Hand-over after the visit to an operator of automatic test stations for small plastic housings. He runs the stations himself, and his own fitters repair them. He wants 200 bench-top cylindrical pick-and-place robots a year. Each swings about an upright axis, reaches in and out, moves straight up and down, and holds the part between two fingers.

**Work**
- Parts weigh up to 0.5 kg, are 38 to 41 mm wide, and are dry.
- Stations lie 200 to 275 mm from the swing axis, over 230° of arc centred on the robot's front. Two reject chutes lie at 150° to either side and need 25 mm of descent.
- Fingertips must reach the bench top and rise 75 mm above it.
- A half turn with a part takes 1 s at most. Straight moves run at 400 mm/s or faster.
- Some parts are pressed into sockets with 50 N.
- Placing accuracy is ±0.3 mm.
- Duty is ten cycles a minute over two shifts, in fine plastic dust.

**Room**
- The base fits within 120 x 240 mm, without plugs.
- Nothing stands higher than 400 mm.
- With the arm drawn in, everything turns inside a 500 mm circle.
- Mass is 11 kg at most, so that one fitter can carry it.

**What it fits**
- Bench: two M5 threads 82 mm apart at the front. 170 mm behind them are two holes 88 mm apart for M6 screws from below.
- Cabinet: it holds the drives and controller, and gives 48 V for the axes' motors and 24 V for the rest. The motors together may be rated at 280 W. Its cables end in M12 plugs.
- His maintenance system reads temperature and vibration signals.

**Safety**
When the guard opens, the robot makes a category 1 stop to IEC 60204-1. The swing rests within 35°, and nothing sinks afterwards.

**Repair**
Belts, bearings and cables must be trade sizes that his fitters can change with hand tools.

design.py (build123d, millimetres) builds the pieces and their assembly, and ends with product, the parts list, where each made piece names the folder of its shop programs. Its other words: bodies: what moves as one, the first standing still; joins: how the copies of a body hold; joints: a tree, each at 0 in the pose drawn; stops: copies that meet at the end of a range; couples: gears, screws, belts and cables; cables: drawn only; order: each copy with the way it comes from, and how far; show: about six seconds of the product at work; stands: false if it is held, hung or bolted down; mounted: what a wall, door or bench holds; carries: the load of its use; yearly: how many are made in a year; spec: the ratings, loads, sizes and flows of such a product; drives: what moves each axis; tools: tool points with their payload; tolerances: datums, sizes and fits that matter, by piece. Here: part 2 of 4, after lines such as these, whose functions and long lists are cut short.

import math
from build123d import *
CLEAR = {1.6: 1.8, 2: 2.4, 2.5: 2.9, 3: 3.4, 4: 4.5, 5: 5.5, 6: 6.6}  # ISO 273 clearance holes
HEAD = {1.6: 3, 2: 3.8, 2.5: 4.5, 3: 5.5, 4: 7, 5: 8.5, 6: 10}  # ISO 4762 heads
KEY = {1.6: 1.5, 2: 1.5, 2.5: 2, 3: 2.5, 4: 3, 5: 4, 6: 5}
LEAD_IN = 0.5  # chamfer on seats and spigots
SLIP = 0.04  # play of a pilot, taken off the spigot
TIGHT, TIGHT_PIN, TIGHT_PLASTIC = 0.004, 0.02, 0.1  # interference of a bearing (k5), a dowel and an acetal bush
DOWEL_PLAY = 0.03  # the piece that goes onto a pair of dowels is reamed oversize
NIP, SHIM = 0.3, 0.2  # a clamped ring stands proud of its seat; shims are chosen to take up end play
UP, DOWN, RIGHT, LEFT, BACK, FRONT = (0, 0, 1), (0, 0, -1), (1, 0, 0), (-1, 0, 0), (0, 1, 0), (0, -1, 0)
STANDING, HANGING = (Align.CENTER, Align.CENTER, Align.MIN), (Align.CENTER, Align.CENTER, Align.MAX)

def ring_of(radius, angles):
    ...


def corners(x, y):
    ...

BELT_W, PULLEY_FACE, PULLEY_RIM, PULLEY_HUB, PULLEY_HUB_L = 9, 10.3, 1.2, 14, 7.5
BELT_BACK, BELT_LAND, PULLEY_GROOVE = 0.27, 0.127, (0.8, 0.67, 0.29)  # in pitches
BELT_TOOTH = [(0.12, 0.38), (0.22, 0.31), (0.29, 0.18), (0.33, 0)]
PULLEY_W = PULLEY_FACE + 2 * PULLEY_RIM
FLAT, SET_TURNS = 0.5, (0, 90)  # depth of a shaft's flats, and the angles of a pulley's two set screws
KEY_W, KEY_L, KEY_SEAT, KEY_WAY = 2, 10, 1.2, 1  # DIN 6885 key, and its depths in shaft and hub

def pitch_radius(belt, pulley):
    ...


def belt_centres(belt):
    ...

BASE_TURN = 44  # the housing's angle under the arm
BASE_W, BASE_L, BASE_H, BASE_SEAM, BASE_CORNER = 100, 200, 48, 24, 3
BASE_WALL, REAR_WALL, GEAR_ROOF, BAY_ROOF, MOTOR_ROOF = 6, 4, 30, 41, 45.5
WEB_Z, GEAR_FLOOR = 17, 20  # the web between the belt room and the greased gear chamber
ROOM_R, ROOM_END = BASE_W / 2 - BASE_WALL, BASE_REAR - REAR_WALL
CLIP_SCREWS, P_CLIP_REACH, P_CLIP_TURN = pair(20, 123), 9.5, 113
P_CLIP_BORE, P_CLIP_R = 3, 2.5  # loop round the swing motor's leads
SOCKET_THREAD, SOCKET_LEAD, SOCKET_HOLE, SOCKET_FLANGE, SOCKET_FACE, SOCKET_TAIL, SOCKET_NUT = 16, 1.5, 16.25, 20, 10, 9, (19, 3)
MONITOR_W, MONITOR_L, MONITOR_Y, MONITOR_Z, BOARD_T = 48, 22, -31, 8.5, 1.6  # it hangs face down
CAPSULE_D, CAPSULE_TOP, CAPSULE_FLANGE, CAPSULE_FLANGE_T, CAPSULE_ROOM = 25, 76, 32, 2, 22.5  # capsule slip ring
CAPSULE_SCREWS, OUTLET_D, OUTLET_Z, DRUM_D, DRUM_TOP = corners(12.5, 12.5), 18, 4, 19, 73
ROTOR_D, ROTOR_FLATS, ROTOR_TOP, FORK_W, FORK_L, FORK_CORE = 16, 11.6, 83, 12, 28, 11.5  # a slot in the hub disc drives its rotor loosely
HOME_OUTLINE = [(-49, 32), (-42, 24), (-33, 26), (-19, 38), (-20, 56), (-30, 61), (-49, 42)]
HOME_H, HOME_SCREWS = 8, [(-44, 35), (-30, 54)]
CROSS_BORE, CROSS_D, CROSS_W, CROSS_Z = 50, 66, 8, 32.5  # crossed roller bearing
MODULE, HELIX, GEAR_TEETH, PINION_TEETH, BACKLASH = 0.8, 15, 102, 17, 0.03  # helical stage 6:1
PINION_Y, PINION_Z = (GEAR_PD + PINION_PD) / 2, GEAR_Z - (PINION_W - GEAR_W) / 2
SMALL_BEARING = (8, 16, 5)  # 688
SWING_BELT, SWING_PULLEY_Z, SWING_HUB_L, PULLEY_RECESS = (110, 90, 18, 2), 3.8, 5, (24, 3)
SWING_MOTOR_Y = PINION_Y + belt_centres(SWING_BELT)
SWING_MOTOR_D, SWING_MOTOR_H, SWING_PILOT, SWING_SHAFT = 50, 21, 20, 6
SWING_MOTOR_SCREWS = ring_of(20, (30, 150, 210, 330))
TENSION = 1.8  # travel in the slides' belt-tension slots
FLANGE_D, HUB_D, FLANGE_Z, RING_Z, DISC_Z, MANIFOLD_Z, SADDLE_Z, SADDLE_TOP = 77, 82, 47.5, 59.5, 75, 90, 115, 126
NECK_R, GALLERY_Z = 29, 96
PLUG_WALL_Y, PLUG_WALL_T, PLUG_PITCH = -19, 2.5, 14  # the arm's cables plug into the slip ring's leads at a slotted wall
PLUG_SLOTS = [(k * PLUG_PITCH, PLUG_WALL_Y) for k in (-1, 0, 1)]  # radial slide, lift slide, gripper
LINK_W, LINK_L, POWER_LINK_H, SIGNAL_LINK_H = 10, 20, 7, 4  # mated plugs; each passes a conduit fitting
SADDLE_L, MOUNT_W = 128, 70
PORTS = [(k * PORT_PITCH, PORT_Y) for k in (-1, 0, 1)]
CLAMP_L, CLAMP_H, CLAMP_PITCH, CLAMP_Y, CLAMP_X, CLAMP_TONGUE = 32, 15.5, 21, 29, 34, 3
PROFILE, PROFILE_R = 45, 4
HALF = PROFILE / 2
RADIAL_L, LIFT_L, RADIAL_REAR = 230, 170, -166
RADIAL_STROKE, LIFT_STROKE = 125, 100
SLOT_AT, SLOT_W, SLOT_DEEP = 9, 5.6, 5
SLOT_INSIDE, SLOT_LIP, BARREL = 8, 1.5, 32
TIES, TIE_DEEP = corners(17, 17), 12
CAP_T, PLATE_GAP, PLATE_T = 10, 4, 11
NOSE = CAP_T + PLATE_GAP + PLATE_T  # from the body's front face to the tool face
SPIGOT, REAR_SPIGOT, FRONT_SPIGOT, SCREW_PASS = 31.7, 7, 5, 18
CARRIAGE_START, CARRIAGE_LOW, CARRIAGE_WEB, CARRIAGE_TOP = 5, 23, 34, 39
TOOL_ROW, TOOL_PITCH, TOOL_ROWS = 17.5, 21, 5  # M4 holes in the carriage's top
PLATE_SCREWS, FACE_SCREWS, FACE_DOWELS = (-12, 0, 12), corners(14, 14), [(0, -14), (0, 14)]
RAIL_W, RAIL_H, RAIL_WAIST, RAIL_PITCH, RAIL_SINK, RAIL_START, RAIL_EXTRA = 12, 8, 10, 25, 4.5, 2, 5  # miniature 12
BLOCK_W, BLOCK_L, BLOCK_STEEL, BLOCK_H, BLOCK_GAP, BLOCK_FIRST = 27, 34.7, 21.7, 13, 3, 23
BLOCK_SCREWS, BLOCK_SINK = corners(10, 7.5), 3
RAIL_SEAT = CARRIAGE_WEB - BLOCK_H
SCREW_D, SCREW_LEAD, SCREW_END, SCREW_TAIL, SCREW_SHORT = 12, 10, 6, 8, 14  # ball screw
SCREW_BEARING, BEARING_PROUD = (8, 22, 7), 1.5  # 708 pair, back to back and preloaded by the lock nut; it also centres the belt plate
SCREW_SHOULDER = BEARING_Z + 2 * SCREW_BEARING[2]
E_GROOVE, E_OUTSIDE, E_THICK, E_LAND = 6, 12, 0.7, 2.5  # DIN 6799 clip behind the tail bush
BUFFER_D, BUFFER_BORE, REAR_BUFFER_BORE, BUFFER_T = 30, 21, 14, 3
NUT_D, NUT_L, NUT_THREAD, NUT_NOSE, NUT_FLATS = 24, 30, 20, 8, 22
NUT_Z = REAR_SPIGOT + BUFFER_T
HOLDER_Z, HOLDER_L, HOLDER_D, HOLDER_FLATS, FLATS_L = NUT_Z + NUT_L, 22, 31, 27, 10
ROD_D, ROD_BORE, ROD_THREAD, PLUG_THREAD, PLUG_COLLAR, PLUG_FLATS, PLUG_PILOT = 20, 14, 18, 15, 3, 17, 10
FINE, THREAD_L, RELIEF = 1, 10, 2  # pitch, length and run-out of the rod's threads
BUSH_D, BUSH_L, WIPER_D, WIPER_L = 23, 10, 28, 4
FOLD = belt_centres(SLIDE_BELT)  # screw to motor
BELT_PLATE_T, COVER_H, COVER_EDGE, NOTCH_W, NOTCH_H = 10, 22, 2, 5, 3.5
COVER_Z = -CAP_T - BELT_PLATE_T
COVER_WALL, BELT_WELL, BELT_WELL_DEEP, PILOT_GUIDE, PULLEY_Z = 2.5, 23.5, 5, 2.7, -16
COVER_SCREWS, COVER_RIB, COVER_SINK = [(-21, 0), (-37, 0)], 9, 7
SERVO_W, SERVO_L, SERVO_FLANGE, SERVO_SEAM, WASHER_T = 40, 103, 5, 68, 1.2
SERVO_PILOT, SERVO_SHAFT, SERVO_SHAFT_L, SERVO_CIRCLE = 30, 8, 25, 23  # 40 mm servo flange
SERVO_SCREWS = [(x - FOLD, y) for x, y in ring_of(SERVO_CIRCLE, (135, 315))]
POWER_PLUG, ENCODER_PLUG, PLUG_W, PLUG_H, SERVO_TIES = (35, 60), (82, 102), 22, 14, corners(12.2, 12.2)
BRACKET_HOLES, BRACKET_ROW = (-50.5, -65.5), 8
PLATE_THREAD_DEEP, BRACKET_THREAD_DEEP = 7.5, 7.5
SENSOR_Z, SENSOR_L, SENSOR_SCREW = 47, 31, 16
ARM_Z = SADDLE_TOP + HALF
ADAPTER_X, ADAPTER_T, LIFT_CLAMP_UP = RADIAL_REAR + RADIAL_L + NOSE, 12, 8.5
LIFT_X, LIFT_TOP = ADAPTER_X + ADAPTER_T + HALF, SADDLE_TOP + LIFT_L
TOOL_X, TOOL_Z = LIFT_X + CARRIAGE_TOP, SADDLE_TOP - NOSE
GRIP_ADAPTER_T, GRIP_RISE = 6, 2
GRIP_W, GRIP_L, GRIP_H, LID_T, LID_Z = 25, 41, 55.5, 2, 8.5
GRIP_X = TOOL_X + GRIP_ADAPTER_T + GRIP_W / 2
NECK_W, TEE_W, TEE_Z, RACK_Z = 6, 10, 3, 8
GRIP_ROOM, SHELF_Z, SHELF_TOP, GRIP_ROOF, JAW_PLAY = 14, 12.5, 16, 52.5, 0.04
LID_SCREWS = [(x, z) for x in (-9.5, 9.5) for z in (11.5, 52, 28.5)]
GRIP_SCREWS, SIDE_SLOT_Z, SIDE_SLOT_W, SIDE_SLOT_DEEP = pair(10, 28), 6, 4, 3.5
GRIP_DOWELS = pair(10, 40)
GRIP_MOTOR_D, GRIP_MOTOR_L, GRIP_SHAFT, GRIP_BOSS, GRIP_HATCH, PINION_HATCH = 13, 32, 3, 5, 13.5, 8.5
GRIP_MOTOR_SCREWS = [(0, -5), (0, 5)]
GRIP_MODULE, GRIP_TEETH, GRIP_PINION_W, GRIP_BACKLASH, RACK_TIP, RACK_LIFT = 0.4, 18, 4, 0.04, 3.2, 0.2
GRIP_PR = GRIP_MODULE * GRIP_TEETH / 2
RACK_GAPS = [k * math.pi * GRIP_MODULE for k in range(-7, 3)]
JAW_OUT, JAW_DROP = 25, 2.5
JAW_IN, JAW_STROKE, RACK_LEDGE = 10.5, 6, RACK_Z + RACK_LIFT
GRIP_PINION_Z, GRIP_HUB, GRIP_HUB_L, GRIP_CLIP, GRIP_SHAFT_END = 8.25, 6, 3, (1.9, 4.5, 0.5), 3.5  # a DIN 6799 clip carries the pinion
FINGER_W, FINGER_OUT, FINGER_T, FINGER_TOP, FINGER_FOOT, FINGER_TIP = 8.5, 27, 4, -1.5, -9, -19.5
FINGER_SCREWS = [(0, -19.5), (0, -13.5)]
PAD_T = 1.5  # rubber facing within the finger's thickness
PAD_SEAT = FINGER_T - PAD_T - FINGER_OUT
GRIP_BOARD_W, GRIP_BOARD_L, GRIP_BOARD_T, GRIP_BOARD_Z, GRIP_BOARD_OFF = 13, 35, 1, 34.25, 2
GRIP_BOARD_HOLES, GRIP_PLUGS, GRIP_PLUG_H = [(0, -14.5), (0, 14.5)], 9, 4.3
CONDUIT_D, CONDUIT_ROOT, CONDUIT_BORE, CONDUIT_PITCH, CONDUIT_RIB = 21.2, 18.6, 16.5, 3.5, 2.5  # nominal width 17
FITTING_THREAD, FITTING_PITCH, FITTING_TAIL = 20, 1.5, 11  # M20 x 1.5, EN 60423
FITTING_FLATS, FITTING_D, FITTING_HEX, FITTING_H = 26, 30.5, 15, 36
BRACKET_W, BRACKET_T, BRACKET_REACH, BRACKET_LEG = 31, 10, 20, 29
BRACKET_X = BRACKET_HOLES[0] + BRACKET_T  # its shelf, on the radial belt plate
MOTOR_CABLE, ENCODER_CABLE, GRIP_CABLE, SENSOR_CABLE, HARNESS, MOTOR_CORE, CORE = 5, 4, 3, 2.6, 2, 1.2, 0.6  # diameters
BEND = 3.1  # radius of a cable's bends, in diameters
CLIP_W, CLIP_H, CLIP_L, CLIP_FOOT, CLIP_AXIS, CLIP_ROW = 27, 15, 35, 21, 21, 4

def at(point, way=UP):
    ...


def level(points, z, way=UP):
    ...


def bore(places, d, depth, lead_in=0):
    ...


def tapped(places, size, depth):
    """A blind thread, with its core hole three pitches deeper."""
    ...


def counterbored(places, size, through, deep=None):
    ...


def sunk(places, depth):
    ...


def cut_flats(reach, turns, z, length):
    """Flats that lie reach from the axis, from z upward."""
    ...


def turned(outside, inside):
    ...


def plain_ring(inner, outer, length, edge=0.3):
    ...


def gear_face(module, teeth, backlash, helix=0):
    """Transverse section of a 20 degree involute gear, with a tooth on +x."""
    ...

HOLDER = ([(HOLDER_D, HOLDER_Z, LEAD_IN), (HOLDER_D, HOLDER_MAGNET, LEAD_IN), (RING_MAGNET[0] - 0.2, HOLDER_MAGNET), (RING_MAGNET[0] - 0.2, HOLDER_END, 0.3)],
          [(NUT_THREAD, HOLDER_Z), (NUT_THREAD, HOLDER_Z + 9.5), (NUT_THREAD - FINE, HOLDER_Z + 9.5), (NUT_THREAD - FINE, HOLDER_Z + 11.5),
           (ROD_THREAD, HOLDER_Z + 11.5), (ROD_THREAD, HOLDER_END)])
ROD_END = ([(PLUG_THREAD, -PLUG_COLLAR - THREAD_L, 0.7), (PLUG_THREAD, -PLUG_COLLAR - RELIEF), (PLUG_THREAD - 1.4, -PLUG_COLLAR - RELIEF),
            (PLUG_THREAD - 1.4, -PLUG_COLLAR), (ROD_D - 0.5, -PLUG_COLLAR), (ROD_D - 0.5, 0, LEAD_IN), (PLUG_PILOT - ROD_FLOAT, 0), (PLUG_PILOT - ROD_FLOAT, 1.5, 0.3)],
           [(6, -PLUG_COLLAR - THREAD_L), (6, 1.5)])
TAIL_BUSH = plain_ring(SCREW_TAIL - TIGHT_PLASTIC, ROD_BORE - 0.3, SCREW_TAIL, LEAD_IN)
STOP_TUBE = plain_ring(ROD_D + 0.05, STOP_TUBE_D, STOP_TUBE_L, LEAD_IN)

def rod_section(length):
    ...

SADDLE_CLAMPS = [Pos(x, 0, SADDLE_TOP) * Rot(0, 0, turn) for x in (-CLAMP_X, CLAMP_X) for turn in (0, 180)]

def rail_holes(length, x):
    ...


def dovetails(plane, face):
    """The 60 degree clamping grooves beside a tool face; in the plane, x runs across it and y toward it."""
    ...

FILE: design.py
def make_rear_cap():
    with BuildPart() as part:
        with BuildSketch():
            RectangleRounded(PROFILE, PROFILE, PROFILE_R)
        extrude(amount=-CAP_T)
        Cylinder(SPIGOT / 2, REAR_SPIGOT, align=STANDING)
        chamfer(part.edges().sort_by(Axis.Z)[-1], LEAD_IN)
        bore([at((0, 0, -CAP_T), DOWN)], SCREW_BEARING[1], CAP_T + SCREW_SHOULDER, LEAD_IN)  # 708 seat, H7
        bore([at((0, 0, SCREW_SHOULDER), DOWN)], SCREW_PASS, 0.5)  # relief for the inner ring
        Hole(REAR_BUFFER_BORE / 2)
        bore(level(TIES, 0), CLEAR[4], CAP_T)
    return part.part


def make_front_cap():
    with BuildPart() as part:
        with BuildSketch():
            RectangleRounded(PROFILE, PROFILE, PROFILE_R)
            with Locations((RAIL_SEAT - 0.5, 0)):  # notch for the rail's end
                RectangleRounded(RAIL_H, RAIL_W + 5, 3.2, align=(Align.MIN, Align.CENTER), mode=Mode.SUBTRACT)
        extrude(amount=CAP_T)
        Cylinder(SPIGOT / 2, FRONT_SPIGOT, align=HANGING)
        chamfer(part.edges().sort_by(Axis.Z)[0], LEAD_IN)
        bore([at((0, 0, CAP_T))], WIPER_D, WIPER_L, LEAD_IN)
        bore([at((0, 0, CAP_T - WIPER_L))], BUSH_D, BUSH_L, LEAD_IN)  # ISO 3547 bush seat, H7
        Hole(BUFFER_BORE / 2)
        counterbored(level(TIES, CAP_T), 4, CAP_T)
    return part.part


PLATE_THREADS = [at((CARRIAGE_WEB, y, PLATE_T / 2), RIGHT) for y in PLATE_SCREWS]


def make_front_plate():
    with BuildPart() as part:
        with Locations((-HALF, 0, 0)):
            Box(HALF + CARRIAGE_WEB, PROFILE, PLATE_T, align=(Align.MIN, Align.CENTER, Align.MIN))
        extrude(dovetails(Plane.YZ, PLATE_T), PROFILE, both=True, mode=Mode.SUBTRACT)
        counterbored([at((0, 0, PLATE_T))], 6, PLATE_T)
        bore([at((0, 0, 0), DOWN)], PLUG_PILOT, 1.7, LEAD_IN)
        bore(level(FACE_SCREWS, PLATE_T), 5, PLATE_T)
        bore(level(FACE_DOWELS, PLATE_T), 4 - TIGHT_PIN, PLATE_T)
        tapped(PLATE_THREADS, 3, PLATE_THREAD_DEEP)
    return part.part


def housing_outline(z, inset=0):
    with BuildSketch(Plane.XY.offset(z)) as outline:
        with Locations((-FOLD / 2, 0)):
            RectangleRounded(FOLD + PROFILE - 2 * inset, PROFILE - 2 * inset, PROFILE_R + inset / 2)
    return outline.sketch


SIDE_HOLES = [at((x, HALF, COVER_Z + BELT_PLATE_T / 2), BACK) for x in BRACKET_HOLES]
END_HOLES = [at((-FOLD - HALF, y, COVER_Z + BELT_PLATE_T / 2), LEFT) for y in (-BRACKET_ROW, BRACKET_ROW)]
RIB_MIDDLE = ((COVER_SCREWS[0][0] + COVER_SCREWS[1][0]) / 2, 0)


def make_belt_plate():
    with BuildPart() as part:
        extrude(housing_outline(COVER_Z), BELT_PLATE_T)
        with BuildSketch(Plane.XY.offset(COVER_Z)):  # belt well
            with Locations((-FOLD / 2, 0)):
                SlotCenterToCenter(FOLD + TENSION, BELT_WELL)
            SlotCenterPoint(RIB_MIDDLE, COVER_SCREWS[0], COVER_RIB, mode=Mode.SUBTRACT)
        extrude(amount=BELT_WELL_DEEP, mode=Mode.SUBTRACT)
        with BuildSketch(Plane.XY.offset(COVER_Z)):
            with Locations(*ring_of(HALF + 0.5, (0, 90, 270))):  # pry notches under the cover
                RectangleRounded(NOTCH_W, NOTCH_W, 1.6)
            with Locations(*SERVO_SCREWS):  # the motor's nuts slide in these
                RectangleRounded(8.2 + TENSION, 7.2, 2)
        extrude(amount=NOTCH_H, mode=Mode.SUBTRACT)
        with BuildSketch(Plane.XY.offset(-CAP_T)):  # guide for the motor's pilot
            with Locations((-FOLD, 0)):
                SlotCenterToCenter(TENSION, SERVO_PILOT + 0.1)
        extrude(amount=-PILOT_GUIDE, mode=Mode.SUBTRACT)
        with BuildSketch(Plane.XY.offset(-CAP_T)):
            with Locations((0, 0), (-FOLD, 0)):
                Circle(SCREW_PASS / 2)
            with Locations(*SERVO_SCREWS):
                SlotCenterToCenter(TENSION, CLEAR[4])
        extrude(amount=-BELT_PLATE_T, mode=Mode.SUBTRACT)
        bore([at((0, 0, -CAP_T))], SCREW_BEARING[1] + SLIP, BEARING_PROUD + SHIM, 0.3)
        counterbored(level(TIES, COVER_Z, DOWN), 4, BELT_PLATE_T)
        tapped(level(COVER_SCREWS, COVER_Z, DOWN), 3, 6.5)
        tapped(SIDE_HOLES + END_HOLES, 3, BRACKET_THREAD_DEEP)
    return part.part


def make_belt_cover():
    with BuildPart() as part:
        extrude(housing_outline(COVER_Z), -COVER_H)
        fillet(part.edges().group_by(Axis.Z)[0], COVER_EDGE)
        extrude(housing_outline(COVER_Z, COVER_WALL), COVER_WALL - COVER_H, mode=Mode.SUBTRACT)
        with BuildSketch(Plane.XY.offset(COVER_Z)):  # rib inside the belt's loop
            SlotCenterPoint(RIB_MIDDLE, COVER_SCREWS[0], COVER_RIB)
        extrude(amount=COVER_WALL - COVER_H)
        counterbored(level(COVER_SCREWS, COVER_Z - COVER_H, DOWN), 3, COVER_H, COVER_SINK)
    return part.part


def make_nut_holder():
    with BuildPart() as part:
        revolve(turned(*HOLDER), Axis.Z)
        cut_flats(HOLDER_FLATS / 2, (0, 180), HOLDER_Z, FLATS_L)
    return part.part


def make_radial_rod():
    with BuildPart() as part:
        revolve(turned(*rod_section(RADIAL_L)), Axis.Z)
    return part.part


def make_lift_rod():
    with BuildPart() as part:
        revolve(turned(*rod_section(LIFT_L)), Axis.Z)
    return part.part


def make_rod_end():
    with BuildPart() as part:
        revolve(turned(*ROD_END), Axis.Z)
        Box(2 * ROD_D, PLUG_FLATS, 4 * THREAD_L, mode=Mode.INTERSECT)
    return part.part


def make_tail_bush():
    with BuildPart() as part:
        revolve(turned(*TAIL_BUSH), Axis.Z)
    return part.part


def make_stop_tube():
    with BuildPart() as part:
        revolve(turned(*STOP_TUBE), Axis.Z)
    return part.part


def make_buffer(bore_d=BUFFER_BORE):
    with BuildPart() as part:
        Cylinder(BUFFER_D / 2, BUFFER_T, align=STANDING)
        Hole(bore_d / 2)
    return part.part


def make_rear_buffer():  # the ball nut's whole face bears on it: 1 MPa at 300 N
    return make_buffer(REAR_BUFFER_BORE)


def make_adapter_plate():
    """Origin on the radial slide's tool face, axes as the slide's."""
    with BuildPart() as part:
        with Locations((-HALF, 0, 0)):
            Box(HALF + CARRIAGE_TOP, MOUNT_W, ADAPTER_T, align=(Align.MIN, Align.CENTER, Align.MIN))
        counterbored(level(FACE_SCREWS, ADAPTER_T), 5, ADAPTER_T)
        bore(level(FACE_DOWELS, ADAPTER_T), 4 + DOWEL_PLAY, ADAPTER_T)
        with Locations((LIFT_CLAMP_UP, 0, 0)):
            bore([at((0, 0, ADAPTER_T))], 4 - TIGHT_PIN, ADAPTER_T)
            bore(level(corners(CLAMP_PITCH / 2, CLAMP_Y), ADAPTER_T), 5, ADAPTER_T)
            bore(level(corners(CLAMP_L / 2 + 1.5, CLAMP_Y), ADAPTER_T), 3, 6)  # for setting pins beside the clamps
    return part.part


BRACKET_CROSS_HOLES = [at((-BRACKET_REACH, BRACKET_W / 2, x - BRACKET_X), BACK) for x in BRACKET_HOLES]


def make_conduit_bracket():
    """Origin on the fitting's seat; drilled both ways, for the side or the end of a belt plate."""
    with BuildPart() as part:
        with BuildSketch():
            Circle(BRACKET_W / 2)
            Rectangle(BRACKET_REACH + BRACKET_T / 2, BRACKET_W, align=(Align.MAX, Align.CENTER))
        extrude(amount=-BRACKET_T)
        with Locations((-BRACKET_REACH, 0, 0)):
            Box(BRACKET_T, BRACKET_W, BRACKET_LEG, align=HANGING)
        Hole(FITTING_THREAD / 2)
        bore(BRACKET_CROSS_HOLES, CLEAR[3], BRACKET_W)
        bore(level([(-BRACKET_REACH, y) for y in (-BRACKET_ROW, BRACKET_ROW)], 0), CLEAR[3], BRACKET_LEG)
    return part.part


# ================================================================ gripper
GRIP_ADAPTER_HOLES = [at((-GRIP_W / 2, y, k * TOOL_PITCH - GRIP_RISE), RIGHT) for k in (1, 2) for y in (-TOOL_ROW, TOOL_ROW)]
GRIP_DOWEL_HOLES = [at((-GRIP_W / 2, y, z), LEFT) for y, z in GRIP_DOWELS]
GRIP_BOARD = Location(Plane(origin=(0, GRIP_L / 2 - GRIP_BOARD_OFF, GRIP_BOARD_Z), x_dir=RIGHT, z_dir=FRONT))


def lid_holes(y):
    return [at((x, y, z), BACK if y > 0 else FRONT) for x, z in LID_SCREWS]


def make_gripper_adapter():
    with BuildPart() as part:
        with Locations((-GRIP_W / 2, 0, GRIP_H)):
            Box(GRIP_ADAPTER_T, PROFILE, GRIP_H + GRIP_RISE, align=(Align.MAX, Align.CENTER, Align.MAX))
        counterbored(GRIP_ADAPTER_HOLES, 4, GRIP_ADAPTER_T)
        for holes, d in ((GRIP_SCREWS, 3), (GRIP_DOWELS, 3 - TIGHT_PIN)):
            bore([at((-GRIP_W / 2, y, z), RIGHT) for y, z in holes], d, GRIP_ADAPTER_T)
    return part.part


def make_gripper_body():
    with BuildPart() as part:
        with BuildSketch(Plane.XZ):
            Rectangle(GRIP_W, GRIP_H, align=(Align.CENTER, Align.MIN))
            for width, low, high in ((NECK_W, 0, TEE_Z), (TEE_W, TEE_Z, RACK_LEDGE), (GRIP_ROOM, RACK_LEDGE, SHELF_Z)):  # the jaws' guide
                with Locations((0, (low + high) / 2)):
                    Rectangle(width, high - low, mode=Mode.SUBTRACT)
            with Locations((0, (SHELF_TOP + GRIP_ROOF) / 2)):  # motor room
                RectangleRounded(GRIP_ROOM, GRIP_ROOF - SHELF_TOP, 4.2, mode=Mode.SUBTRACT)
            with Locations((GRIP_W / 2, SIDE_SLOT_Z)):  # sensor slot
                Rectangle(2 * SIDE_SLOT_DEEP, SIDE_SLOT_W, mode=Mode.SUBTRACT)
        extrude(amount=GRIP_L / 2, both=True)
        bore([at((0, 0, GRIP_H))], GRIP_HATCH, GRIP_H - SHELF_TOP)  # the motor goes in from above
        bore([at((0, 0, 0), DOWN)], PINION_HATCH, TEE_Z)  # the pinion from below
        bore([at((0, 0, SHELF_TOP))], GRIP_BOSS, SHELF_TOP - SHELF_Z)
        counterbored(level(GRIP_MOTOR_SCREWS, SHELF_Z, DOWN), 1.6, SHELF_TOP - SHELF_Z)
        bore([at((GRIP_W / 2, y, z), RIGHT) for y, z in GRIP_SCREWS], CLEAR[3], GRIP_W)
        bore(GRIP_DOWEL_HOLES, 3 + DOWEL_PLAY, (GRIP_W - GRIP_ROOM) / 2)
        tapped(lid_holes(-GRIP_L / 2) + lid_holes(GRIP_L / 2), 2, 5)
    return part.part


def make_front_lid():
    with BuildPart() as part:
        with Locations((0, -(GRIP_L + LID_T) / 2, LID_Z)):
            Box(GRIP_W, LID_T, GRIP_H - LID_Z, align=STANDING)
        counterbored(lid_holes(-GRIP_L / 2 - LID_T), 2, LID_T)
    return part.part


def make_rear_lid():  # it carries the gripper's board
    with BuildPart() as part:
        with Locations((0, (GRIP_L + LID_T) / 2, LID_Z)):
            Box(GRIP_W, LID_T, GRIP_H - LID_Z, align=STANDING)
        counterbored(lid_holes(GRIP_L / 2 + LID_T), 2, LID_T)
        posts = [GRIP_BOARD * hole for hole in level(GRIP_BOARD_HOLES, 0)]
        with Locations(*posts):
            Cylinder(2.25, GRIP_BOARD_OFF, align=HANGING)
        bore(posts, 2, GRIP_BOARD_OFF + LID_T)
    return part.part


def make_jaw():
    from_end = (Align.CENTER, Align.MIN, Align.MIN)
    gap, slope = (math.pi * GRIP_MODULE / 2 + GRIP_BACKLASH) / 2, math.tan(math.radians(20)) * 1.25 * GRIP_MODULE
    tip, back = GRIP_PR - GRIP_MODULE, GRIP_ROOM / 2 - 0.1
    with BuildPart() as part:
        with Locations((0, -JAW_OUT, -JAW_DROP)):
            Box(NECK_W - 0.2, JAW_OUT - JAW_IN, JAW_DROP + RACK_Z, align=from_end)
        with Locations((0, -JAW_OUT, TEE_Z + JAW_PLAY)):
            Box(TEE_W - 2 * JAW_PLAY, JAW_OUT - JAW_IN, RACK_Z - TEE_Z - JAW_PLAY, align=from_end)
        with BuildSketch(Plane.XY.offset(RACK_Z)):  # the lug that runs under the shelf
            Polygon((0, -GRIP_L / 2), (TEE_W / 2 - JAW_PLAY, -GRIP_L / 2), (TEE_W / 2 - JAW_PLAY, -JAW_IN), (0, -JAW_IN), align=None)
        extrude(amount=SHELF_Z - RACK_Z - JAW_PLAY)
        with BuildSketch(Plane.XY.offset(RACK_LEDGE + JAW_PLAY)):  # the rack slides on the body's ledge and lengthens the guide
            Polygon((tip, -GRIP_L / 2), (back, -GRIP_L / 2), (back, RACK_TIP), (tip, RACK_TIP), align=None)
            with Locations(*[(GRIP_PR, y) for y in RACK_GAPS]):
                deep = 1.25 * GRIP_MODULE
                Polygon((-deep, -gap - slope), (deep, slope - gap), (deep, gap - slope), (-deep, gap + slope), align=None, mode=Mode.SUBTRACT)
        extrude(amount=SHELF_Z - RACK_LEDGE - 2 * JAW_PLAY)
        tapped(level(FINGER_SCREWS, -JAW_DROP, DOWN), 2.5, 6.5)
    return part.part


def make_finger():
    with BuildPart() as part:
        with BuildSketch(Plane.YZ):
            Polygon((-FINGER_OUT, FINGER_TOP), (-FINGER_OUT, FINGER_TIP), (PAD_SEAT, FINGER_TIP), (PAD_SEAT, FINGER_FOOT),
                    (-JAW_STROKE, FINGER_FOOT), (-JAW_STROKE, FINGER_TOP), align=None)
        extrude(amount=FINGER_W / 2, both=True)
        with Locations((0, 0, -JAW_DROP)):  # groove that locates it on the jaw
            Box(NECK_W - 0.15, 2 * FINGER_OUT, JAW_DROP, align=STANDING, mode=Mode.SUBTRACT)
        bore(level(FINGER_SCREWS, -JAW_DROP), CLEAR[2.5], -JAW_DROP - FINGER_FOOT)
    return part.part


def make_finger_pad():
    with BuildPart() as part:
        with BuildSketch():
            RectangleRounded(FINGER_W, FINGER_FOOT - FINGER_TIP, 0.5, align=(Align.CENTER, Align.MIN))
        extrude(amount=PAD_T)
    return part.part


def d_section(d):
    with BuildSketch() as section:
        Circle(d / 2)
        with Locations((d / 2, 0)):
            Rectangle(2 * FLAT, d, mode=Mode.SUBTRACT)
    return section.sketch


def make_gripper_pinion():
    with BuildPart() as part:
        extrude(gear_face(GRIP_MODULE, GRIP_TEETH, GRIP_BACKLASH), GRIP_PINION_W)
        Cylinder(GRIP_HUB / 2, GRIP_HUB_L, align=HANGING)
        extrude(d_section(GRIP_SHAFT + SLIP / 2), GRIP_PINION_W, both=True, mode=Mode.SUBTRACT)
    return part.part


def make_gripper_board():
    with BuildPart() as part:
        with BuildSketch():
            RectangleRounded(GRIP_BOARD_W, GRIP_BOARD_L, 4)
            with Locations(*GRIP_BOARD_HOLES):
                Circle(2.2 / 2, mode=Mode.SUBTRACT)
        extrude(amount=GRIP_BOARD_T)
    return part.part


# ================================================================ bought parts
def hex_socket(z, flats, depth):
    with BuildSketch(Plane.XY.offset(z)) as socket:
        RegularPolygon(flats / 2, 6, major_radius=False)
    extrude(socket.sketch, -depth, mode=Mode.SUBTRACT)


def make_cap_screw(size, length):
    with BuildPart() as part:
        revolve(turned([(size, -length, size / 8), (size, 0), (HEAD[size], 0), (HEAD[size], size, size / 10)], [(0, -length), (0, size)]), Axis.Z)
        hex_socket(size, KEY[size], 0.55 * size)
    return part.part


def make_countersunk_screw(size, length):
    with BuildPart() as part:
        revolve(turned([(size, -length, size / 8), (size, -0.62 * size), (2.24 * size, 0)], [(0, -length), (0, 0)]), Axis.Z)
        hex_socket(0, KEY[size] - 0.5, 0.4 * size)
    return part.part


def make_pan_screw(size, length):
    with BuildPart() as part:
        Cylinder(size, 0.8 * size, align=STANDING)
        fillet(part.edges().sort_by(Axis.Z)[-1], 0.4 * size)
        Cylinder(size / 2, length, align=HANGING)
        with Locations(Pos(0, 0, 0.8 * size), Pos(0, 0, 0.8 * size) * Rot(0, 0, 90)):
            Box(1.1 * size, size / 4, size, mode=Mode.SUBTRACT)
    return part.part


def make_set_screw(size, length):
    with BuildPart() as part:
        revolve(turned([(size, -length, size / 8), (size, 0)], [(0, -length), (0, 0)]), Axis.Z)
        hex_socket(0, size / 2, size / 2)
    return part.part


def make_nut(size, flats, height):
    with BuildPart() as part:
        with BuildSketch():
            RegularPolygon(flats / 2, 6, major_radius=False)
        extrude(amount=height)
        revolve(turned([(flats - 0.1, 0), (1.2 * flats, height / 4), (1.2 * flats, 0.75 * height), (flats - 0.1, height)], [(size, 0), (size, height)]),
                Axis.Z, mode=Mode.INTERSECT)
    return part.part


def make_pin(d, length):
    with BuildPart() as part:
        Cylinder(d / 2, length, align=STANDING)
        chamfer(part.edges().filter_by(GeomType.CIRCLE), 0.3)
    return part.part


def make_ring(inner, outer, length):
    with BuildPart() as part:
        revolve(turned(*plain_ring(inner, outer, length)), Axis.Z)
    return part.part


def make_washer():
    return make_ring(4.1, HEAD[4], WASHER_T)


def make_shim(inner, outer, thickness=SHIM):
    with BuildPart() as part:
        Cylinder(outer / 2, thickness, align=STANDING)
        Hole(inner / 2)
    return part.part


def make_o_ring(inner, cord):
    with BuildPart() as part:
        Torus((inner + cord) / 2, cord / 2)
    return part.part


def make_e_clip(groove, outside, thickness):
    """Open toward +x."""
    with BuildPart() as part:
        with BuildSketch():
            Circle(outside / 2)
            Circle(groove / 2, mode=Mode.SUBTRACT)
            Polygon((0, -0.35 * groove), (outside / 2, -0.65 * groove), (outside / 2, 0.65 * groove), (0, 0.35 * groove), align=None, mode=Mode.SUBTRACT)
        extrude(amount=thickness)
    return part.part


def make_bearing_inner(bore_d, outer, width):
    return make_ring(bore_d, bore_d + 0.32 * (outer - bore_d), width)


def make_bearing_outer(bore_d, outer, width):
    return make_ring(bore_d + 0.36 * (outer - bore_d), outer, width)


def make_cross_ring(inner):
    """The row of crossed rollers is the ridge on the inner ring."""
    track, middle = (CROSS_BORE + CROSS_D) / 2 + (-0.6 if inner else -0.4), CROSS_W / 2
    race = [(track, 0), (track, middle - 2), (track + 4, middle), (track, middle + 2), (track, CROSS_W)]
    outside, inside = plain_ring(CROSS_BORE, CROSS_D, CROSS_W, LEAD_IN)
    with BuildPart() as part:
        revolve(turned(race, inside) if inner else turned(outside, race), Axis.Z)
    return part.part


def make_lip_seal(shaft, outer, width):
    with BuildPart() as part:
        revolve(turned([(outer, 0, LEAD_IN), (outer, width)],
                       [(outer - 2.4, 0), (outer - 2.4, width - 1.2), (shaft + 3, width - 1.2), (shaft + 2, 0.6), (shaft, 0.6), (shaft, 1.4), (shaft + 1.4, width)]), Axis.Z)
    return part.part


def belt_point(belt, s, h):
    """The point s along the loop, clockwise from the top of the first pulley, and h outside the pitch line."""
    r1, r2, span = pitch_radius(belt, 0), pitch_radius(belt, 1), belt_centres(belt)
    lean = math.asin((r1 - r2) / span)
    run, wrap = span * math.cos(lean), r2 * (math.pi - 2 * lean)
    if s < run:
        centre, r, turn, on = 0, r1, math.pi / 2 - lean, s
    elif s < 2 * run + wrap:
        centre, r, turn, on = span, r2, math.pi / 2 - lean - min(s - run, wrap) / r2, max(s - run - wrap, 0)
    else:
        centre, r, turn, on = 0, r1, lean - math.pi / 2 - (s - 2 * run - wrap) / r1, 0
    return centre + (r + h) * math.cos(turn) + on * math.sin(turn), (r + h) * math.sin(turn) - on * math.cos(turn)


def groove_angle(belt, pulley):
    """Where a tooth of the belt lies on its first (0) or second (1) pulley."""
    x, y = sorted(belt_point(belt, k * belt[3], 0) for k in range(belt[0]))[-pulley]
    return math.degrees(math.atan2(y, x - pulley * belt_centres(belt)))


def make_belt(belt):
    teeth, pitch, span = belt[0], belt[3], belt_centres(belt)
    r1, r2 = [pitch_radius(belt, pulley) + BELT_BACK * pitch for pulley in (0, 1)]
    lean = math.asin((r1 - r2) / span)
    (x1, y1), (x2, y2) = [(x + r * math.sin(lean), r * math.cos(lean)) for x, r in ((0, r1), (span, r2))]
    tooth = [(-u, deep) for u, deep in BELT_TOOTH[::-1]] + BELT_TOOTH
    inside = [belt_point(belt, (k + u) % teeth * pitch, -(BELT_LAND + deep) * pitch) for k in range(teeth) for u, deep in tooth]
    with BuildPart() as part:
        with BuildLine() as back:
            Line((x1, y1), (x2, y2))
            ThreePointArc((x2, y2), (span + r2, 0), (x2, -y2))
            Line((x2, -y2), (x1, -y1))
            ThreePointArc((x1, -y1), (-r1, 0), (x1, y1))
        extrude(Pos(0, 0, -BELT_W / 2) * Face(back.wire(), [Wire.make_polygon(inside)]), BELT_W, dir=UP)
    return part.part


def set_screw_z(hub):
    return PULLEY_W + hub / 2 if hub else PULLEY_W / 2


def make_pulley(belt, pulley, shaft, hub=0, turn=0):
    """With a hub of that length for its set screws; one without has them between the flanges, a keyway and a recess."""
    pitch = belt[3]
    r = pitch_radius(belt, pulley) - BELT_LAND * pitch
    with BuildPart() as part:
        with BuildSketch(Plane.XY.offset(PULLEY_RIM)):
            Circle(r)
            with PolarLocations(r, belt[1 + pulley], groove_angle(belt, pulley) + turn):
                RectangleRounded(*[size * pitch for size in PULLEY_GROOVE], mode=Mode.SUBTRACT)
        extrude(amount=PULLEY_FACE)
        with Locations((0, 0, 0), (0, 0, PULLEY_W - PULLEY_RIM)):
            Cylinder(round(r + 1.7), PULLEY_RIM, align=STANDING)
        if hub:
            with Locations((0, 0, PULLEY_W)):
                Cylinder(PULLEY_HUB / 2, hub, align=STANDING)
        else:
            bore([at((0, 0, PULLEY_W))], *PULLEY_RECESS)
            Box(shaft / 2 + KEY_WAY, KEY_W, PULLEY_W, align=(Align.MIN, Align.CENTER, Align.MIN), mode=Mode.SUBTRACT)
        Hole(shaft / 2 + 0.01)
        bore([Rot(0, 0, angle) * at((r + 2, 0, set_screw_z(hub)), RIGHT) for angle in SET_TURNS], 3, r + 2)
    return part.part


def make_swing_motor():
    with BuildPart() as part:
        Cylinder(SWING_MOTOR_D / 2, SWING_MOTOR_H, align=STANDING)
        chamfer(part.edges().filter_by(GeomType.CIRCLE), 1)
        Cylinder(SWING_PILOT / 2, 2, align=HANGING)
        bore([at((0, 0, -2), DOWN)], SWING_SHAFT + 0.06, SWING_MOTOR_H)
        bore(level(SWING_MOTOR_SCREWS, 0, DOWN), 3, 6)
    return part.part


def make_motor_shaft(d, inside, outside, flat, turns=SET_TURNS):
    """It points to -z from the motor's face."""
    with BuildPart() as part:
        revolve(turned([(d, -outside, d / 12), (d, inside)], [(0, -outside), (0, inside)]), Axis.Z)
        cut_flats(d / 2 - FLAT, turns, -outside, flat)
    return part.part


def make_gripper_motor_shaft():
    groove, _, width = GRIP_CLIP
    with BuildPart() as part:
        add(make_motor_shaft(GRIP_SHAFT, 8, SHELF_TOP - GRIP_SHAFT_END, GRIP_PINION_Z + GRIP_PINION_W - GRIP_SHAFT_END, [0]))
        with BuildSketch(Plane.XY.offset(GRIP_PINION_Z - GRIP_HUB_L - width - SHELF_TOP)):
            Circle(GRIP_SHAFT)
            Circle(groove / 2, mode=Mode.SUBTRACT)
        extrude(amount=width + SLIP, mode=Mode.SUBTRACT)
    return part.part

def make_slide_motor():
    """Flange on z = 0, plug housings toward +x."""
    with BuildPart() as part:
        with BuildSketch():
            RectangleRounded(SERVO_W, SERVO_W, 2)
        extrude(amount=SERVO_L)
        chamfer(part.edges().group_by(Axis.Z)[-1], 0.8)
        with BuildSketch(Plane.XY.offset(SERVO_FLANGE)):  # corner flutes for the flange screws
            with PolarLocations(SERVO_CIRCLE + 4, 4, 45):
                SlotCenterToCenter(8, 7.4)
        extrude(amount=SERVO_L, mode=Mode.SUBTRACT)
        with BuildSketch(Plane.XY.offset(SERVO_L)):  # corner recesses with the tie screws' heads
            with Locations(*corners(SERVO_W / 2, SERVO_W / 2)):
                RectangleRounded(SERVO_W / 2, SERVO_W / 2, 2.3)
        extrude(amount=-SERVO_FLANGE, mode=Mode.SUBTRACT)
        with Locations(*level(SERVO_TIES, SERVO_L - SERVO_FLANGE)):
            Cylinder(HEAD[2] / 2, 2, align=STANDING)
        for z in (SERVO_FLANGE + 2, SERVO_SEAM):  # seams of flange and brake
            with BuildSketch(Plane.XY.offset(z)):
                Rectangle(SERVO_W, SERVO_W)
                Rectangle(SERVO_W - 0.8, SERVO_W - 0.8, mode=Mode.SUBTRACT)
            extrude(amount=0.6, mode=Mode.SUBTRACT)
        for start, end in (POWER_PLUG, ENCODER_PLUG):
            with BuildSketch(Plane.YZ.offset(SERVO_W / 2 - 1)):
                with Locations((0, (start + end) / 2)):
                    RectangleRounded(PLUG_W, end - start, 2)
            extrude(amount=PLUG_H + 1)
            screws = [at((SERVO_W / 2 + PLUG_H, side * (PLUG_W / 2 - 2.5), (start + end) / 2 + 4 * side), RIGHT) for side in (-1, 1)]
            bore(screws, 6.5, 3)
            with Locations(*sunk(screws, 3)):
                Cylinder(1.9, 1.6, align=STANDING)
            bore([at((SERVO_W / 2 + PLUG_H / 2, 0, start), DOWN)], 5.4, 6)  # cable entry
        Cylinder(SERVO_PILOT / 2, 2.5, align=HANGING)
        bore([at((0, 0, -2.5), DOWN)], SERVO_SHAFT + 0.06, SERVO_SEAM)
        bore(level(ring_of(SERVO_CIRCLE, range(45, 360, 90)), SERVO_FLANGE), CLEAR[4], SERVO_FLANGE)
    return part.part


def make_gripper_motor():
    with BuildPart() as part:
        Cylinder(GRIP_MOTOR_D / 2, GRIP_MOTOR_L, align=STANDING)
        chamfer(part.edges().filter_by(GeomType.CIRCLE), 0.3)
        Cylinder(GRIP_BOSS / 2 - 0.05, 1.5, align=HANGING)
        bore([at((0, 0, -1.5), DOWN)], GRIP_SHAFT + 0.06, 10)
        bore(level(GRIP_MOTOR_SCREWS, 0, DOWN), 1.6, 3)
    return part.part


def make_ball_screw(length):
    start, end, journal = PULLEY_Z - PULLEY_W - PULLEY_HUB_L, length - SCREW_SHORT, SCREW_BEARING[0]
    clip = end + SCREW_TAIL
    with BuildPart() as part:
        revolve(turned([(SCREW_END, start, LEAD_IN), (SCREW_END, PULLEY_Z), (journal, PULLEY_Z, 0.3), (journal, SCREW_SHOULDER), (SCREW_D, SCREW_SHOULDER),
                        (SCREW_D, end, LEAD_IN), (SCREW_TAIL, end), (SCREW_TAIL, clip), (E_GROOVE, clip), (E_GROOVE, clip + E_THICK + SLIP),
                        (SCREW_TAIL, clip + E_THICK + SLIP), (SCREW_TAIL, clip + E_LAND, LEAD_IN)], [(0, start), (0, clip + E_LAND)]), Axis.Z)
        cut_flats(SCREW_END / 2 - FLAT, SET_TURNS, start, PULLEY_HUB_L)
    return part.part


def make_ball_nut():
    with BuildPart() as part:
        revolve(turned([(NUT_D, NUT_Z), (NUT_D, HOLDER_Z), (NUT_THREAD, HOLDER_Z), (NUT_THREAD, HOLDER_Z + NUT_NOSE, LEAD_IN)],
                       [(SCREW_D + 0.1, NUT_Z), (SCREW_D + 0.1, HOLDER_Z + NUT_NOSE)]), Axis.Z)
        cut_flats(NUT_FLATS / 2, (0, 180), HOLDER_Z - FLATS_L, FLATS_L)
    return part.part


def rail_section(z, play=0):
    w, waist, h = RAIL_W / 2 + play, RAIL_WAIST / 2 + play, RAIL_H
    side = [(0, w), (0.45 * h, w), (0.58 * h, waist), (0.68 * h, waist), (0.8 * h, w), (h + play, w)]
    with BuildSketch(Plane(origin=(RAIL_SEAT, 0, z))) as section:
        Polygon(*[(x, -y) for x, y in side], *side[::-1], align=None)
    return section.sketch


def make_rail(length):
    with BuildPart() as part:
        extrude(rail_section(RAIL_START), length + RAIL_EXTRA)
        counterbored(rail_holes(length, RAIL_SEAT + RAIL_H), 3, RAIL_H, RAIL_SINK)
    return part.part


def make_guide_block():
    with BuildPart() as part:
        with Locations((RAIL_SEAT + BLOCK_GAP, 0, 0)):
            Box(BLOCK_H - BLOCK_GAP, BLOCK_W, BLOCK_STEEL, align=(Align.MIN, Align.CENTER, Align.CENTER))
            Box(BLOCK_H - BLOCK_GAP - 0.5, BLOCK_W - 0.8, BLOCK_L, align=(Align.MIN, Align.CENTER, Align.CENTER))
        extrude(rail_section(0, 0.04), BLOCK_L, both=True, mode=Mode.SUBTRACT)
        bore([at((CARRIAGE_WEB, y, z), RIGHT) for y, z in BLOCK_SCREWS], 3, 3.5)
    return part.part


SENSOR_HOLE = at((SLOT_AT, HALF, SENSOR_Z + SENSOR_SCREW), BACK)


def make_slot_sensor():
    """Its screw bears on the slot's floor and jacks its ears up under the lips."""
    inward = (Align.CENTER, Align.MAX, Align.MIN)
    with BuildPart() as part:
        with Locations((SLOT_AT, HALF, SENSOR_Z)):
            Box(SLOT_W - 0.3, SLOT_DEEP - 0.4, SENSOR_L, align=inward)
        with Locations((SLOT_AT, HALF - SLOT_LIP, SENSOR_Z)):
            Box(SLOT_INSIDE - 1, SLOT_DEEP - SLOT_LIP - 0.4, SENSOR_L, align=inward)
        with Locations((SLOT_AT, HALF, SENSOR_Z + SENSOR_L - 10)):  # lamp window
            Box(3, 0.4, 8, align=inward, mode=Mode.SUBTRACT)
        bore([SENSOR_HOLE], 2.5, SLOT_DEEP)
    return part.part


def make_lead_clip():
    with BuildPart() as part:
        with Locations((SLOT_AT, HALF, SENSOR_Z - 3)):
            Box(9, 3, 5, align=(Align.CENTER, Align.MIN, Align.CENTER))
            Box(SLOT_W, 3, 5, align=(Align.CENTER, Align.MAX, Align.CENTER))
            with Locations((0, -1, 0)):
                Box(3.4, 5.6, 5, mode=Mode.SUBTRACT)
    return part.part


def make_home_sensor():
    with BuildPart() as part:
        with BuildSketch(Plane.XY.offset(BASE_H)) as outline:
            Polygon(*HOME_OUTLINE, align=None)
            fillet(outline.vertices(), 1.5)
            with Locations((Vector(HOME_OUTLINE[0]) + Vector(HOME_OUTLINE[1])) / 2):  # flute in its end
                Circle(1.5, mode=Mode.SUBTRACT)
        extrude(amount=HOME_H)
        counterbored(level(HOME_SCREWS, BASE_H + HOME_H), 3, HOME_H, BLOCK_SINK)
    return part.part


def make_p_clip():
    with BuildPart() as part:
        with BuildSketch(Plane.XZ):
            with Locations((P_CLIP_REACH, -P_CLIP_R)):
                Circle(P_CLIP_R)
            Rectangle(P_CLIP_REACH, 2, align=(Align.MIN, Align.MAX))
            with Locations((P_CLIP_REACH, -P_CLIP_R)):
                Circle(P_CLIP_BORE / 2, mode=Mode.SUBTRACT)
        extrude(amount=4, both=True)
        Cylinder(4, 2, align=HANGING)
        Hole(CLEAR[4] / 2)
    return part.part


def make_socket(pins):  # its flange bears on z = 0
    with BuildPart() as part:
        revolve(turned([(11.5, -SOCKET_TAIL), (11.5, -3), (SOCKET_FLANGE, -3), (SOCKET_FLANGE, 0), (SOCKET_THREAD, 0), (SOCKET_THREAD, SOCKET_FACE, 0.4)],
                       [(0, -SOCKET_TAIL), (0, SOCKET_FACE)]), Axis.Z)
        bore([at((0, 0, SOCKET_FACE))], 12, SOCKET_FACE - 1)
        Cylinder(4.2, SOCKET_FACE - 0.5, align=STANDING)
        bore(level(ring_of(3, [360 * k / pins for k in range(pins)]) + [(0, 4.2)], SOCKET_FACE), 0.8, 6)  # contacts and key
    return part.part


def make_slip_ring():
    with BuildPart() as part:
        revolve(turned([(OUTLET_D, OUTLET_Z, LEAD_IN), (OUTLET_D, WEB_Z), (CAPSULE_D, WEB_Z), (CAPSULE_D, CAPSULE_TOP, LEAD_IN)], [(0, OUTLET_Z), (0, CAPSULE_TOP)]), Axis.Z)
        with BuildSketch(Plane.XY.offset(WEB_Z)):
            RectangleRounded(CAPSULE_FLANGE, CAPSULE_FLANGE, 3.5)
        extrude(amount=-CAPSULE_FLANGE_T)
        bore(level(CAPSULE_SCREWS, WEB_Z), CLEAR[3], CAPSULE_FLANGE_T)
        bore([at((0, 0, CAPSULE_TOP))], ROTOR_D + 0.1, CAPSULE_TOP - DRUM_TOP)
        bore([at((0, 0, DRUM_TOP))], DRUM_D + 0.1, DRUM_TOP - GEAR_FLOOR)
    return part.part


def make_slip_ring_rotor():
    with BuildPart() as part:
        revolve(turned([(DRUM_D, GEAR_FLOOR), (DRUM_D, DRUM_TOP), (ROTOR_D, DRUM_TOP), (ROTOR_D, ROTOR_TOP, 1)], [(0, GEAR_FLOOR), (0, ROTOR_TOP)]), Axis.Z)
        cut_flats(ROTOR_FLATS / 2, (90, 270), CAPSULE_TOP, ROTOR_TOP - CAPSULE_TOP)
    return part.part


def make_plug(height):  # a mated pair, whose ears straddle the edges of a slot
    with BuildPart() as part:
        with BuildSketch():
            Rectangle(LINK_W, LINK_L)
            with Locations(*[(0, side * (PLUG_WALL_T + 1) / 2) for side in (-1, 1)]):
                Rectangle(LINK_W + 2, 1)
        extrude(amount=height / 2, both=True)
    return part.part


def make_grommet():  # drawn as fitted; free, it is 0.5 larger outside and 0.4 smaller in the bore
    with BuildPart() as part:
        revolve(turned([(GRIP_HATCH, GRIP_ROOF - 0.5, LEAD_IN), (GRIP_HATCH, GRIP_H), (GRIP_HATCH + 3, GRIP_H), (GRIP_HATCH + 3, GRIP_H + 0.8)],
                       [(GRIP_CABLE, GRIP_ROOF - 0.5), (GRIP_CABLE, GRIP_H + 0.8, LEAD_IN)]), Axis.Z)
    return part.part


def make_conduit_fitting():
    with BuildPart() as part:
        with BuildSketch():
            RegularPolygon(FITTING_FLATS / 2, 6, major_radius=False)
            Circle(FITTING_D / 2 - 0.8, mode=Mode.INTERSECT)
        extrude(amount=FITTING_HEX)
        seam = FITTING_H - 8
        revolve(turned([(FITTING_D, FITTING_HEX, 0.6), (FITTING_D, seam - 0.3), (FITTING_D - 1, seam), (FITTING_D, seam + 0.3), (FITTING_D, FITTING_H, 1)],
                       [(0, FITTING_HEX), (0, FITTING_H)]), Axis.Z)
        Cylinder(FITTING_THREAD / 2, FITTING_TAIL, align=HANGING)
        with Locations((0, 0, FITTING_HEX + 5)):  # stepped windows of the locking ring
            with PolarLocations(FITTING_D / 2, 4, 35):
                Box(6, 9, 6.5, mode=Mode.SUBTRACT)
        with Locations((0, 0, FITTING_HEX + 5)):  # its springs cross them
            with PolarLocations(FITTING_D / 2 - 2.2, 4, 35):
                Box(2, 10.4, 1.1, rotation=(28, 0, 0))
        with Locations((0, 0, FITTING_HEX + 6.5)):
            with PolarLocations(FITTING_D / 2, 4, 10):
                Box(4, 8, 2.4, mode=Mode.SUBTRACT)
        bore([at((x, y, FITTING_H - 4), (x, y, 0)) for x, y in ring_of(FITTING_D / 2, range(55, 360, 90))], 3.5, 3)  # release holes
        bore([at((0, 0, FITTING_H))], CONDUIT_D, FITTING_H - FITTING_HEX - 9, 1)
        Hole(CONDUIT_BORE / 2 - 0.5)
    return part.part


def make_conduit_clip():
    """Foot on x = 0, the conduit along z."""
    with BuildPart() as part:
        with BuildSketch():
            Rectangle(CLIP_AXIS, CLIP_W, align=(Align.MIN, Align.CENTER))
            with Locations((CLIP_AXIS, 0)):
                Circle(CONDUIT_D / 2 + 0.1, mode=Mode.SUBTRACT)
        extrude(amount=CLIP_H / 2, both=True)
        Box(4, CLIP_W, CLIP_FOOT, align=(Align.MIN, Align.CENTER, Align.CENTER))
        bore([at((2.2, -CLIP_W / 2, z), FRONT) for z in (-8.8, 8.8)], 2.2, CLIP_W)  # holes for linking pins
        counterbored([at((CLIP_AXIS, 0, 0), RIGHT)], 4, CLIP_AXIS, CLIP_AXIS - 4)
    return part.part


def make_conduit_clip_lid():
    with BuildPart() as part:
        with BuildSketch() as outline:
            with Locations((CLIP_AXIS, 0)):
                Rectangle(CLIP_L - CLIP_AXIS, CLIP_W, align=(Align.MIN, Align.CENTER))
            fillet(outline.vertices().group_by(Axis.X)[-1], 3)
            chamfer(outline.vertices().group_by(Axis.X)[0], 0.6)
            with Locations((CLIP_AXIS, 0)):
                Circle(CONDUIT_D / 2 + 0.1, mode=Mode.SUBTRACT)
        extrude(amount=CLIP_H / 2, both=True)
        with BuildSketch():  # latch windows round both corners
            with Locations((CLIP_L, -CLIP_W / 2), (CLIP_L, CLIP_W / 2)):
                Rectangle(12, 20)
            RectangleRounded(2 * CLIP_L - 1.6, CLIP_W - 1.6, 2.2, mode=Mode.SUBTRACT)
        extrude(amount=5, both=True, mode=Mode.SUBTRACT)
    return part.part


def make_radial_conduit():
    """Corrugated tube, from inside one fitting to inside the other."""
    path, start, end = RADIAL_PATH, RADIAL_PATH @ 0, RADIAL_PATH @ 1
    ribs = round(path.length / CONDUIT_PITCH)
    rings = [(Plane(start - Vector(0, 0, 12), x_dir=BACK, z_dir=UP), CONDUIT_D)]
    for k in range(ribs):
        for share, d in ((0, CONDUIT_D), (0.15, CONDUIT_ROOT), (0.3, CONDUIT_D)):
            way = path % ((k + share) / ribs)
            rings.append((Plane(path @ ((k + share) / ribs), x_dir=Vector(BACK) - way * way.Y, z_dir=way), d))
    rings += [(Plane(end - Vector(0, 0, z), x_dir=BACK, z_dir=DOWN), CONDUIT_D) for z in (0, 12)]
    with BuildPart() as part:
        add(Solid.make_loft([Wire.make_circle(d / 2, plane) for plane, d in rings], ruled=True))
        add(Solid.make_loft([Wire.make_circle(CONDUIT_BORE / 2, plane) for plane, _ in [rings[0], *rings[1::3], rings[-1]]], ruled=True), mode=Mode.SUBTRACT)
    return part.part


# ================================================================ places
BASE = Rot(0, 0, BASE_TURN)
RADIAL = Location(Plane(origin=(RADIAL_REAR, 0, ARM_Z), x_dir=UP, z_dir=RIGHT))
LIFT = Location(Plane(origin=(LIFT_X, 0, LIFT_TOP), x_dir=RIGHT, z_dir=DOWN))
SLIDES = [(RADIAL, RADIAL_L, RADIAL_STROKE), (LIFT, LIFT_L, LIFT_STROKE)]
TOOL_FACE = RADIAL * Pos(0, 0, RADIAL_L + NOSE)
CLAMPS = SADDLE_CLAMPS + [TOOL_FACE * Pos(LIFT_CLAMP_UP, 0, ADAPTER_T) * Rot(0, 0, turn) for turn in (0, 180)]
GRIPPER = Pos(GRIP_X, 0, TOOL_Z + GRIP_RISE)
JAWS = [GRIPPER, GRIPPER * Rot(0, 0, 180)]
MESH_TURN = 45 + (225 + 180 / PINION_TEETH + (BASE_TURN + 90) * GEAR_TEETH / PINION_TEETH) % (360 / PINION_TEETH)  # in mesh, set screws to the rear
PINION = BASE * Pos(0, PINION_Y, 0) * Rot(0, 0, MESH_TURN)
KEY_PLACE = Pos(SMALL_BEARING[0] / 2 - KEY_SEAT, 0, SWING_PULLEY_Z + KEY_L / 2) * Rot(0, 90, 0)
SWING_MOTOR = BASE * Pos(0, SWING_MOTOR_Y, BASE_SEAM)
SWING_PULLEY = BASE * Pos(0, SWING_MOTOR_Y, SWING_PULLEY_Z) * Rot(0, 0, 90)
P_CLIPS = [Pos(x, y, BAY_ROOF) * Rot(0, 0, 90 - math.copysign(P_CLIP_TURN, x)) for x, y in CLIP_SCREWS]
MONITOR = Pos(0, MONITOR_Y, MONITOR_Z) * Rot(0, 180, 0)
SENSOR_LINK_Z, POWER_LINK_Z, ENCODER_LINK_Z = [GALLERY_Z + SIGNAL_LINK_H / 2 + k * (SIGNAL_LINK_H + POWER_LINK_H) / 2 for k in range(3)]
POWER_LINKS = level(PLUG_SLOTS[:2], POWER_LINK_Z)
SIGNAL_LINKS, ENCODER_LINKS = level(PLUG_SLOTS, SENSOR_LINK_Z), level(PLUG_SLOTS[:2], ENCODER_LINK_Z)
SERVO = Pos(-FOLD, 0, -CAP_T)
SLIDE_MOTORS = [RADIAL * SERVO * Rot(0, 0, 90), LIFT * SERVO * Rot(0, 0, 180)]
SCREW_PULLEY, SERVO_PULLEY = [Pos(x, 0, PULLEY_Z) * Rot(0, 180, 0) for x in (0, -FOLD)]
RADIAL_BRACKET = Pos(RADIAL_REAR + COVER_Z + BELT_PLATE_T / 2 + BRACKET_REACH, -HALF - BRACKET_W / 2, ARM_Z + BRACKET_X)
LIFT_BRACKET = Location(Plane(origin=(LIFT_X - FOLD - HALF - BRACKET_LEG, 0, LIFT_TOP - COVER_Z - BELT_PLATE_T / 2 - BRACKET_REACH), x_dir=DOWN, z_dir=LEFT))
CLIP = Pos(TOOL_X, -TOOL_ROW, TOOL_Z + CLIP_ROW * TOOL_PITCH)


def spot(frame, point=(0, 0, 0)):
    return [round(v, 4) for v in (frame * Pos(*point)).position]


def heading(frame, way):
    return [round(v, 6) for v in (frame * Pos(*way)).position - frame.position]


def on_slides(*places):
    return [frame * place for frame, _, _ in SLIDES for place in places]


def on_noses(*places):
    return [frame * Pos(0, 0, length) * place for frame, length, _ in SLIDES for place in places]


def on_flats(shaft, length, hub=0, keyed=False):
    """Places of a pulley's set screws, whose tips bear on the shaft's flats, or the first on its key."""
    tips = (shaft / 2 - KEY_SEAT + KEY_W if keyed else shaft / 2 - FLAT, shaft / 2 - FLAT)
    return [Rot(0, 0, turn) * at((tip + length, 0, set_screw_z(hub)), RIGHT) for turn, tip in zip(SET_TURNS, tips)]


SLIDE_SET_SCREWS = [pulley * place for pulley, shaft in ((SCREW_PULLEY, SCREW_END), (SERVO_PULLEY, SERVO_SHAFT)) for place in on_flats(shaft, 4, PULLEY_HUB_L)]


# ================================================================ ways of conduits and cables: body, point, direction
def conduit_path(port, *points, way):
    return Edge.make_spline([Vector(point) for point in ((*PORTS[port], SADDLE_TOP + FITTING_H), *points)], [Vector(UP), Vector(way)], scale=False)


def way_along(path, links, step=15):
    """links: each a body, and the share of the length up to which the way rides on it."""
    way, start = [], 0
    for body, end in links:
        count = round((end - start) * path.length / step)
        way += [(body, path @ share, path % share) for k in range(count + 1) for share in [start + (end - start) * k / count]]
        start = end + CONDUIT_PITCH / path.length
    return way


RADIAL_PATH = conduit_path(0, (-41, -50, 176), (-85, -47, 187), (-125, -42, 177), (-154.5, -39, 159), spot(RADIAL_BRACKET, (0, 0, FITTING_H)), way=DOWN)
LIFT_CONDUIT = (conduit_path(1, (-7, -52, 178), (-35, -58, 199), (-109, -38, 242), (-120, -18, 263), (-108, -3, 282), spot(LIFT_BRACKET, (0, 0, FITTING_H)), way=RIGHT),
                [("turret", 0.9), ("arm", 1)])
GRIP_CONDUIT = (conduit_path(2, (31, -50, 184), (22, -50, 258), (47, -48, 320), (103, -45, 339), (159, -35, 318), (189, -23, 250),
                             spot(CLIP, (CLIP_AXIS, 0, CLIP_H / 2)), spot(CLIP, (CLIP_AXIS, 0, CONDUIT_RIB - CLIP_H / 2)), way=DOWN),
                [("turret", 0.52), ("arm", 0.86), ("hand", 1)])
RADIAL_WAY, LIFT_WAY, GRIP_WAY = way_along(RADIAL_PATH, [("turret", 1)]), way_along(*LIFT_CONDUIT), way_along(*GRIP_CONDUIT)
SENSOR_LANE, POWER_LANE, ENCODER_LANE = -5.2, -1.3, 3.3  # side by side in a conduit
PLUG_Y, PLUG_Z, TAIL_Y = MONITOR_Y + MONITOR_L / 2 - 0.5, MONITOR_Z - BOARD_T - 1.5, ROOM_END - SOCKET_TAIL


def run(body, *stations, frame=Location()):
    return [[body, spot(frame, point), heading(frame, Vector(way).normalized())] for point, way in stations]


def beside(way, y):
    """A cable's stations in a conduit, y off its centre line."""
    return [station for body, point, along in way for station in run(body, (point + (Vector(BACK) - along * along.Y).normalized() * y, along))]


def laid(body, d, *points, frame=Location()):
    """A cable that runs straight from point to point, and bends round each."""
    points = [Vector(point) for point in points]
    ways = [(b - a).normalized() for a, b in zip(points, points[1:])]
    stations = [(points[0], ways[0])]
    for corner, before, after in zip(points[1:], ways, ways[1:]):
        angle = before.get_angle(after)
        reach, count = BEND * d * math.tan(math.radians(angle) / 2), math.ceil(angle / 31)
        arc = Edge.make_tangent_arc(corner - before * reach, before, corner + after * reach)
        stations += [(arc @ (k / count), arc % (k / count)) for k in range(count + 1)]
    return run(body, *stations, (points[-1], ways[-1]), frame=frame)


def hung(stations, *points, way):
    """The cable goes on freely through the points, and ends that way."""
    body, start, direction = stations[-1]
    path = Edge.make_spline([Vector(point) for point in (start, *points)], [Vector(direction), Vector(way).normalized()], scale=False)
    count = math.ceil(path.length / 7)
    return stations + run(body, *[(path @ (k / count), path % (k / count)) for k in range(1, count + 1)])


def loose(body, *points, ways, frame=Location()):
    """A lead that bows freely through the points, and leaves and ends those ways."""
    return hung(run(body, (points[0], ways[0]), frame=frame), *[spot(frame, point) for point in points[1:]], way=heading(frame, ways[1]))
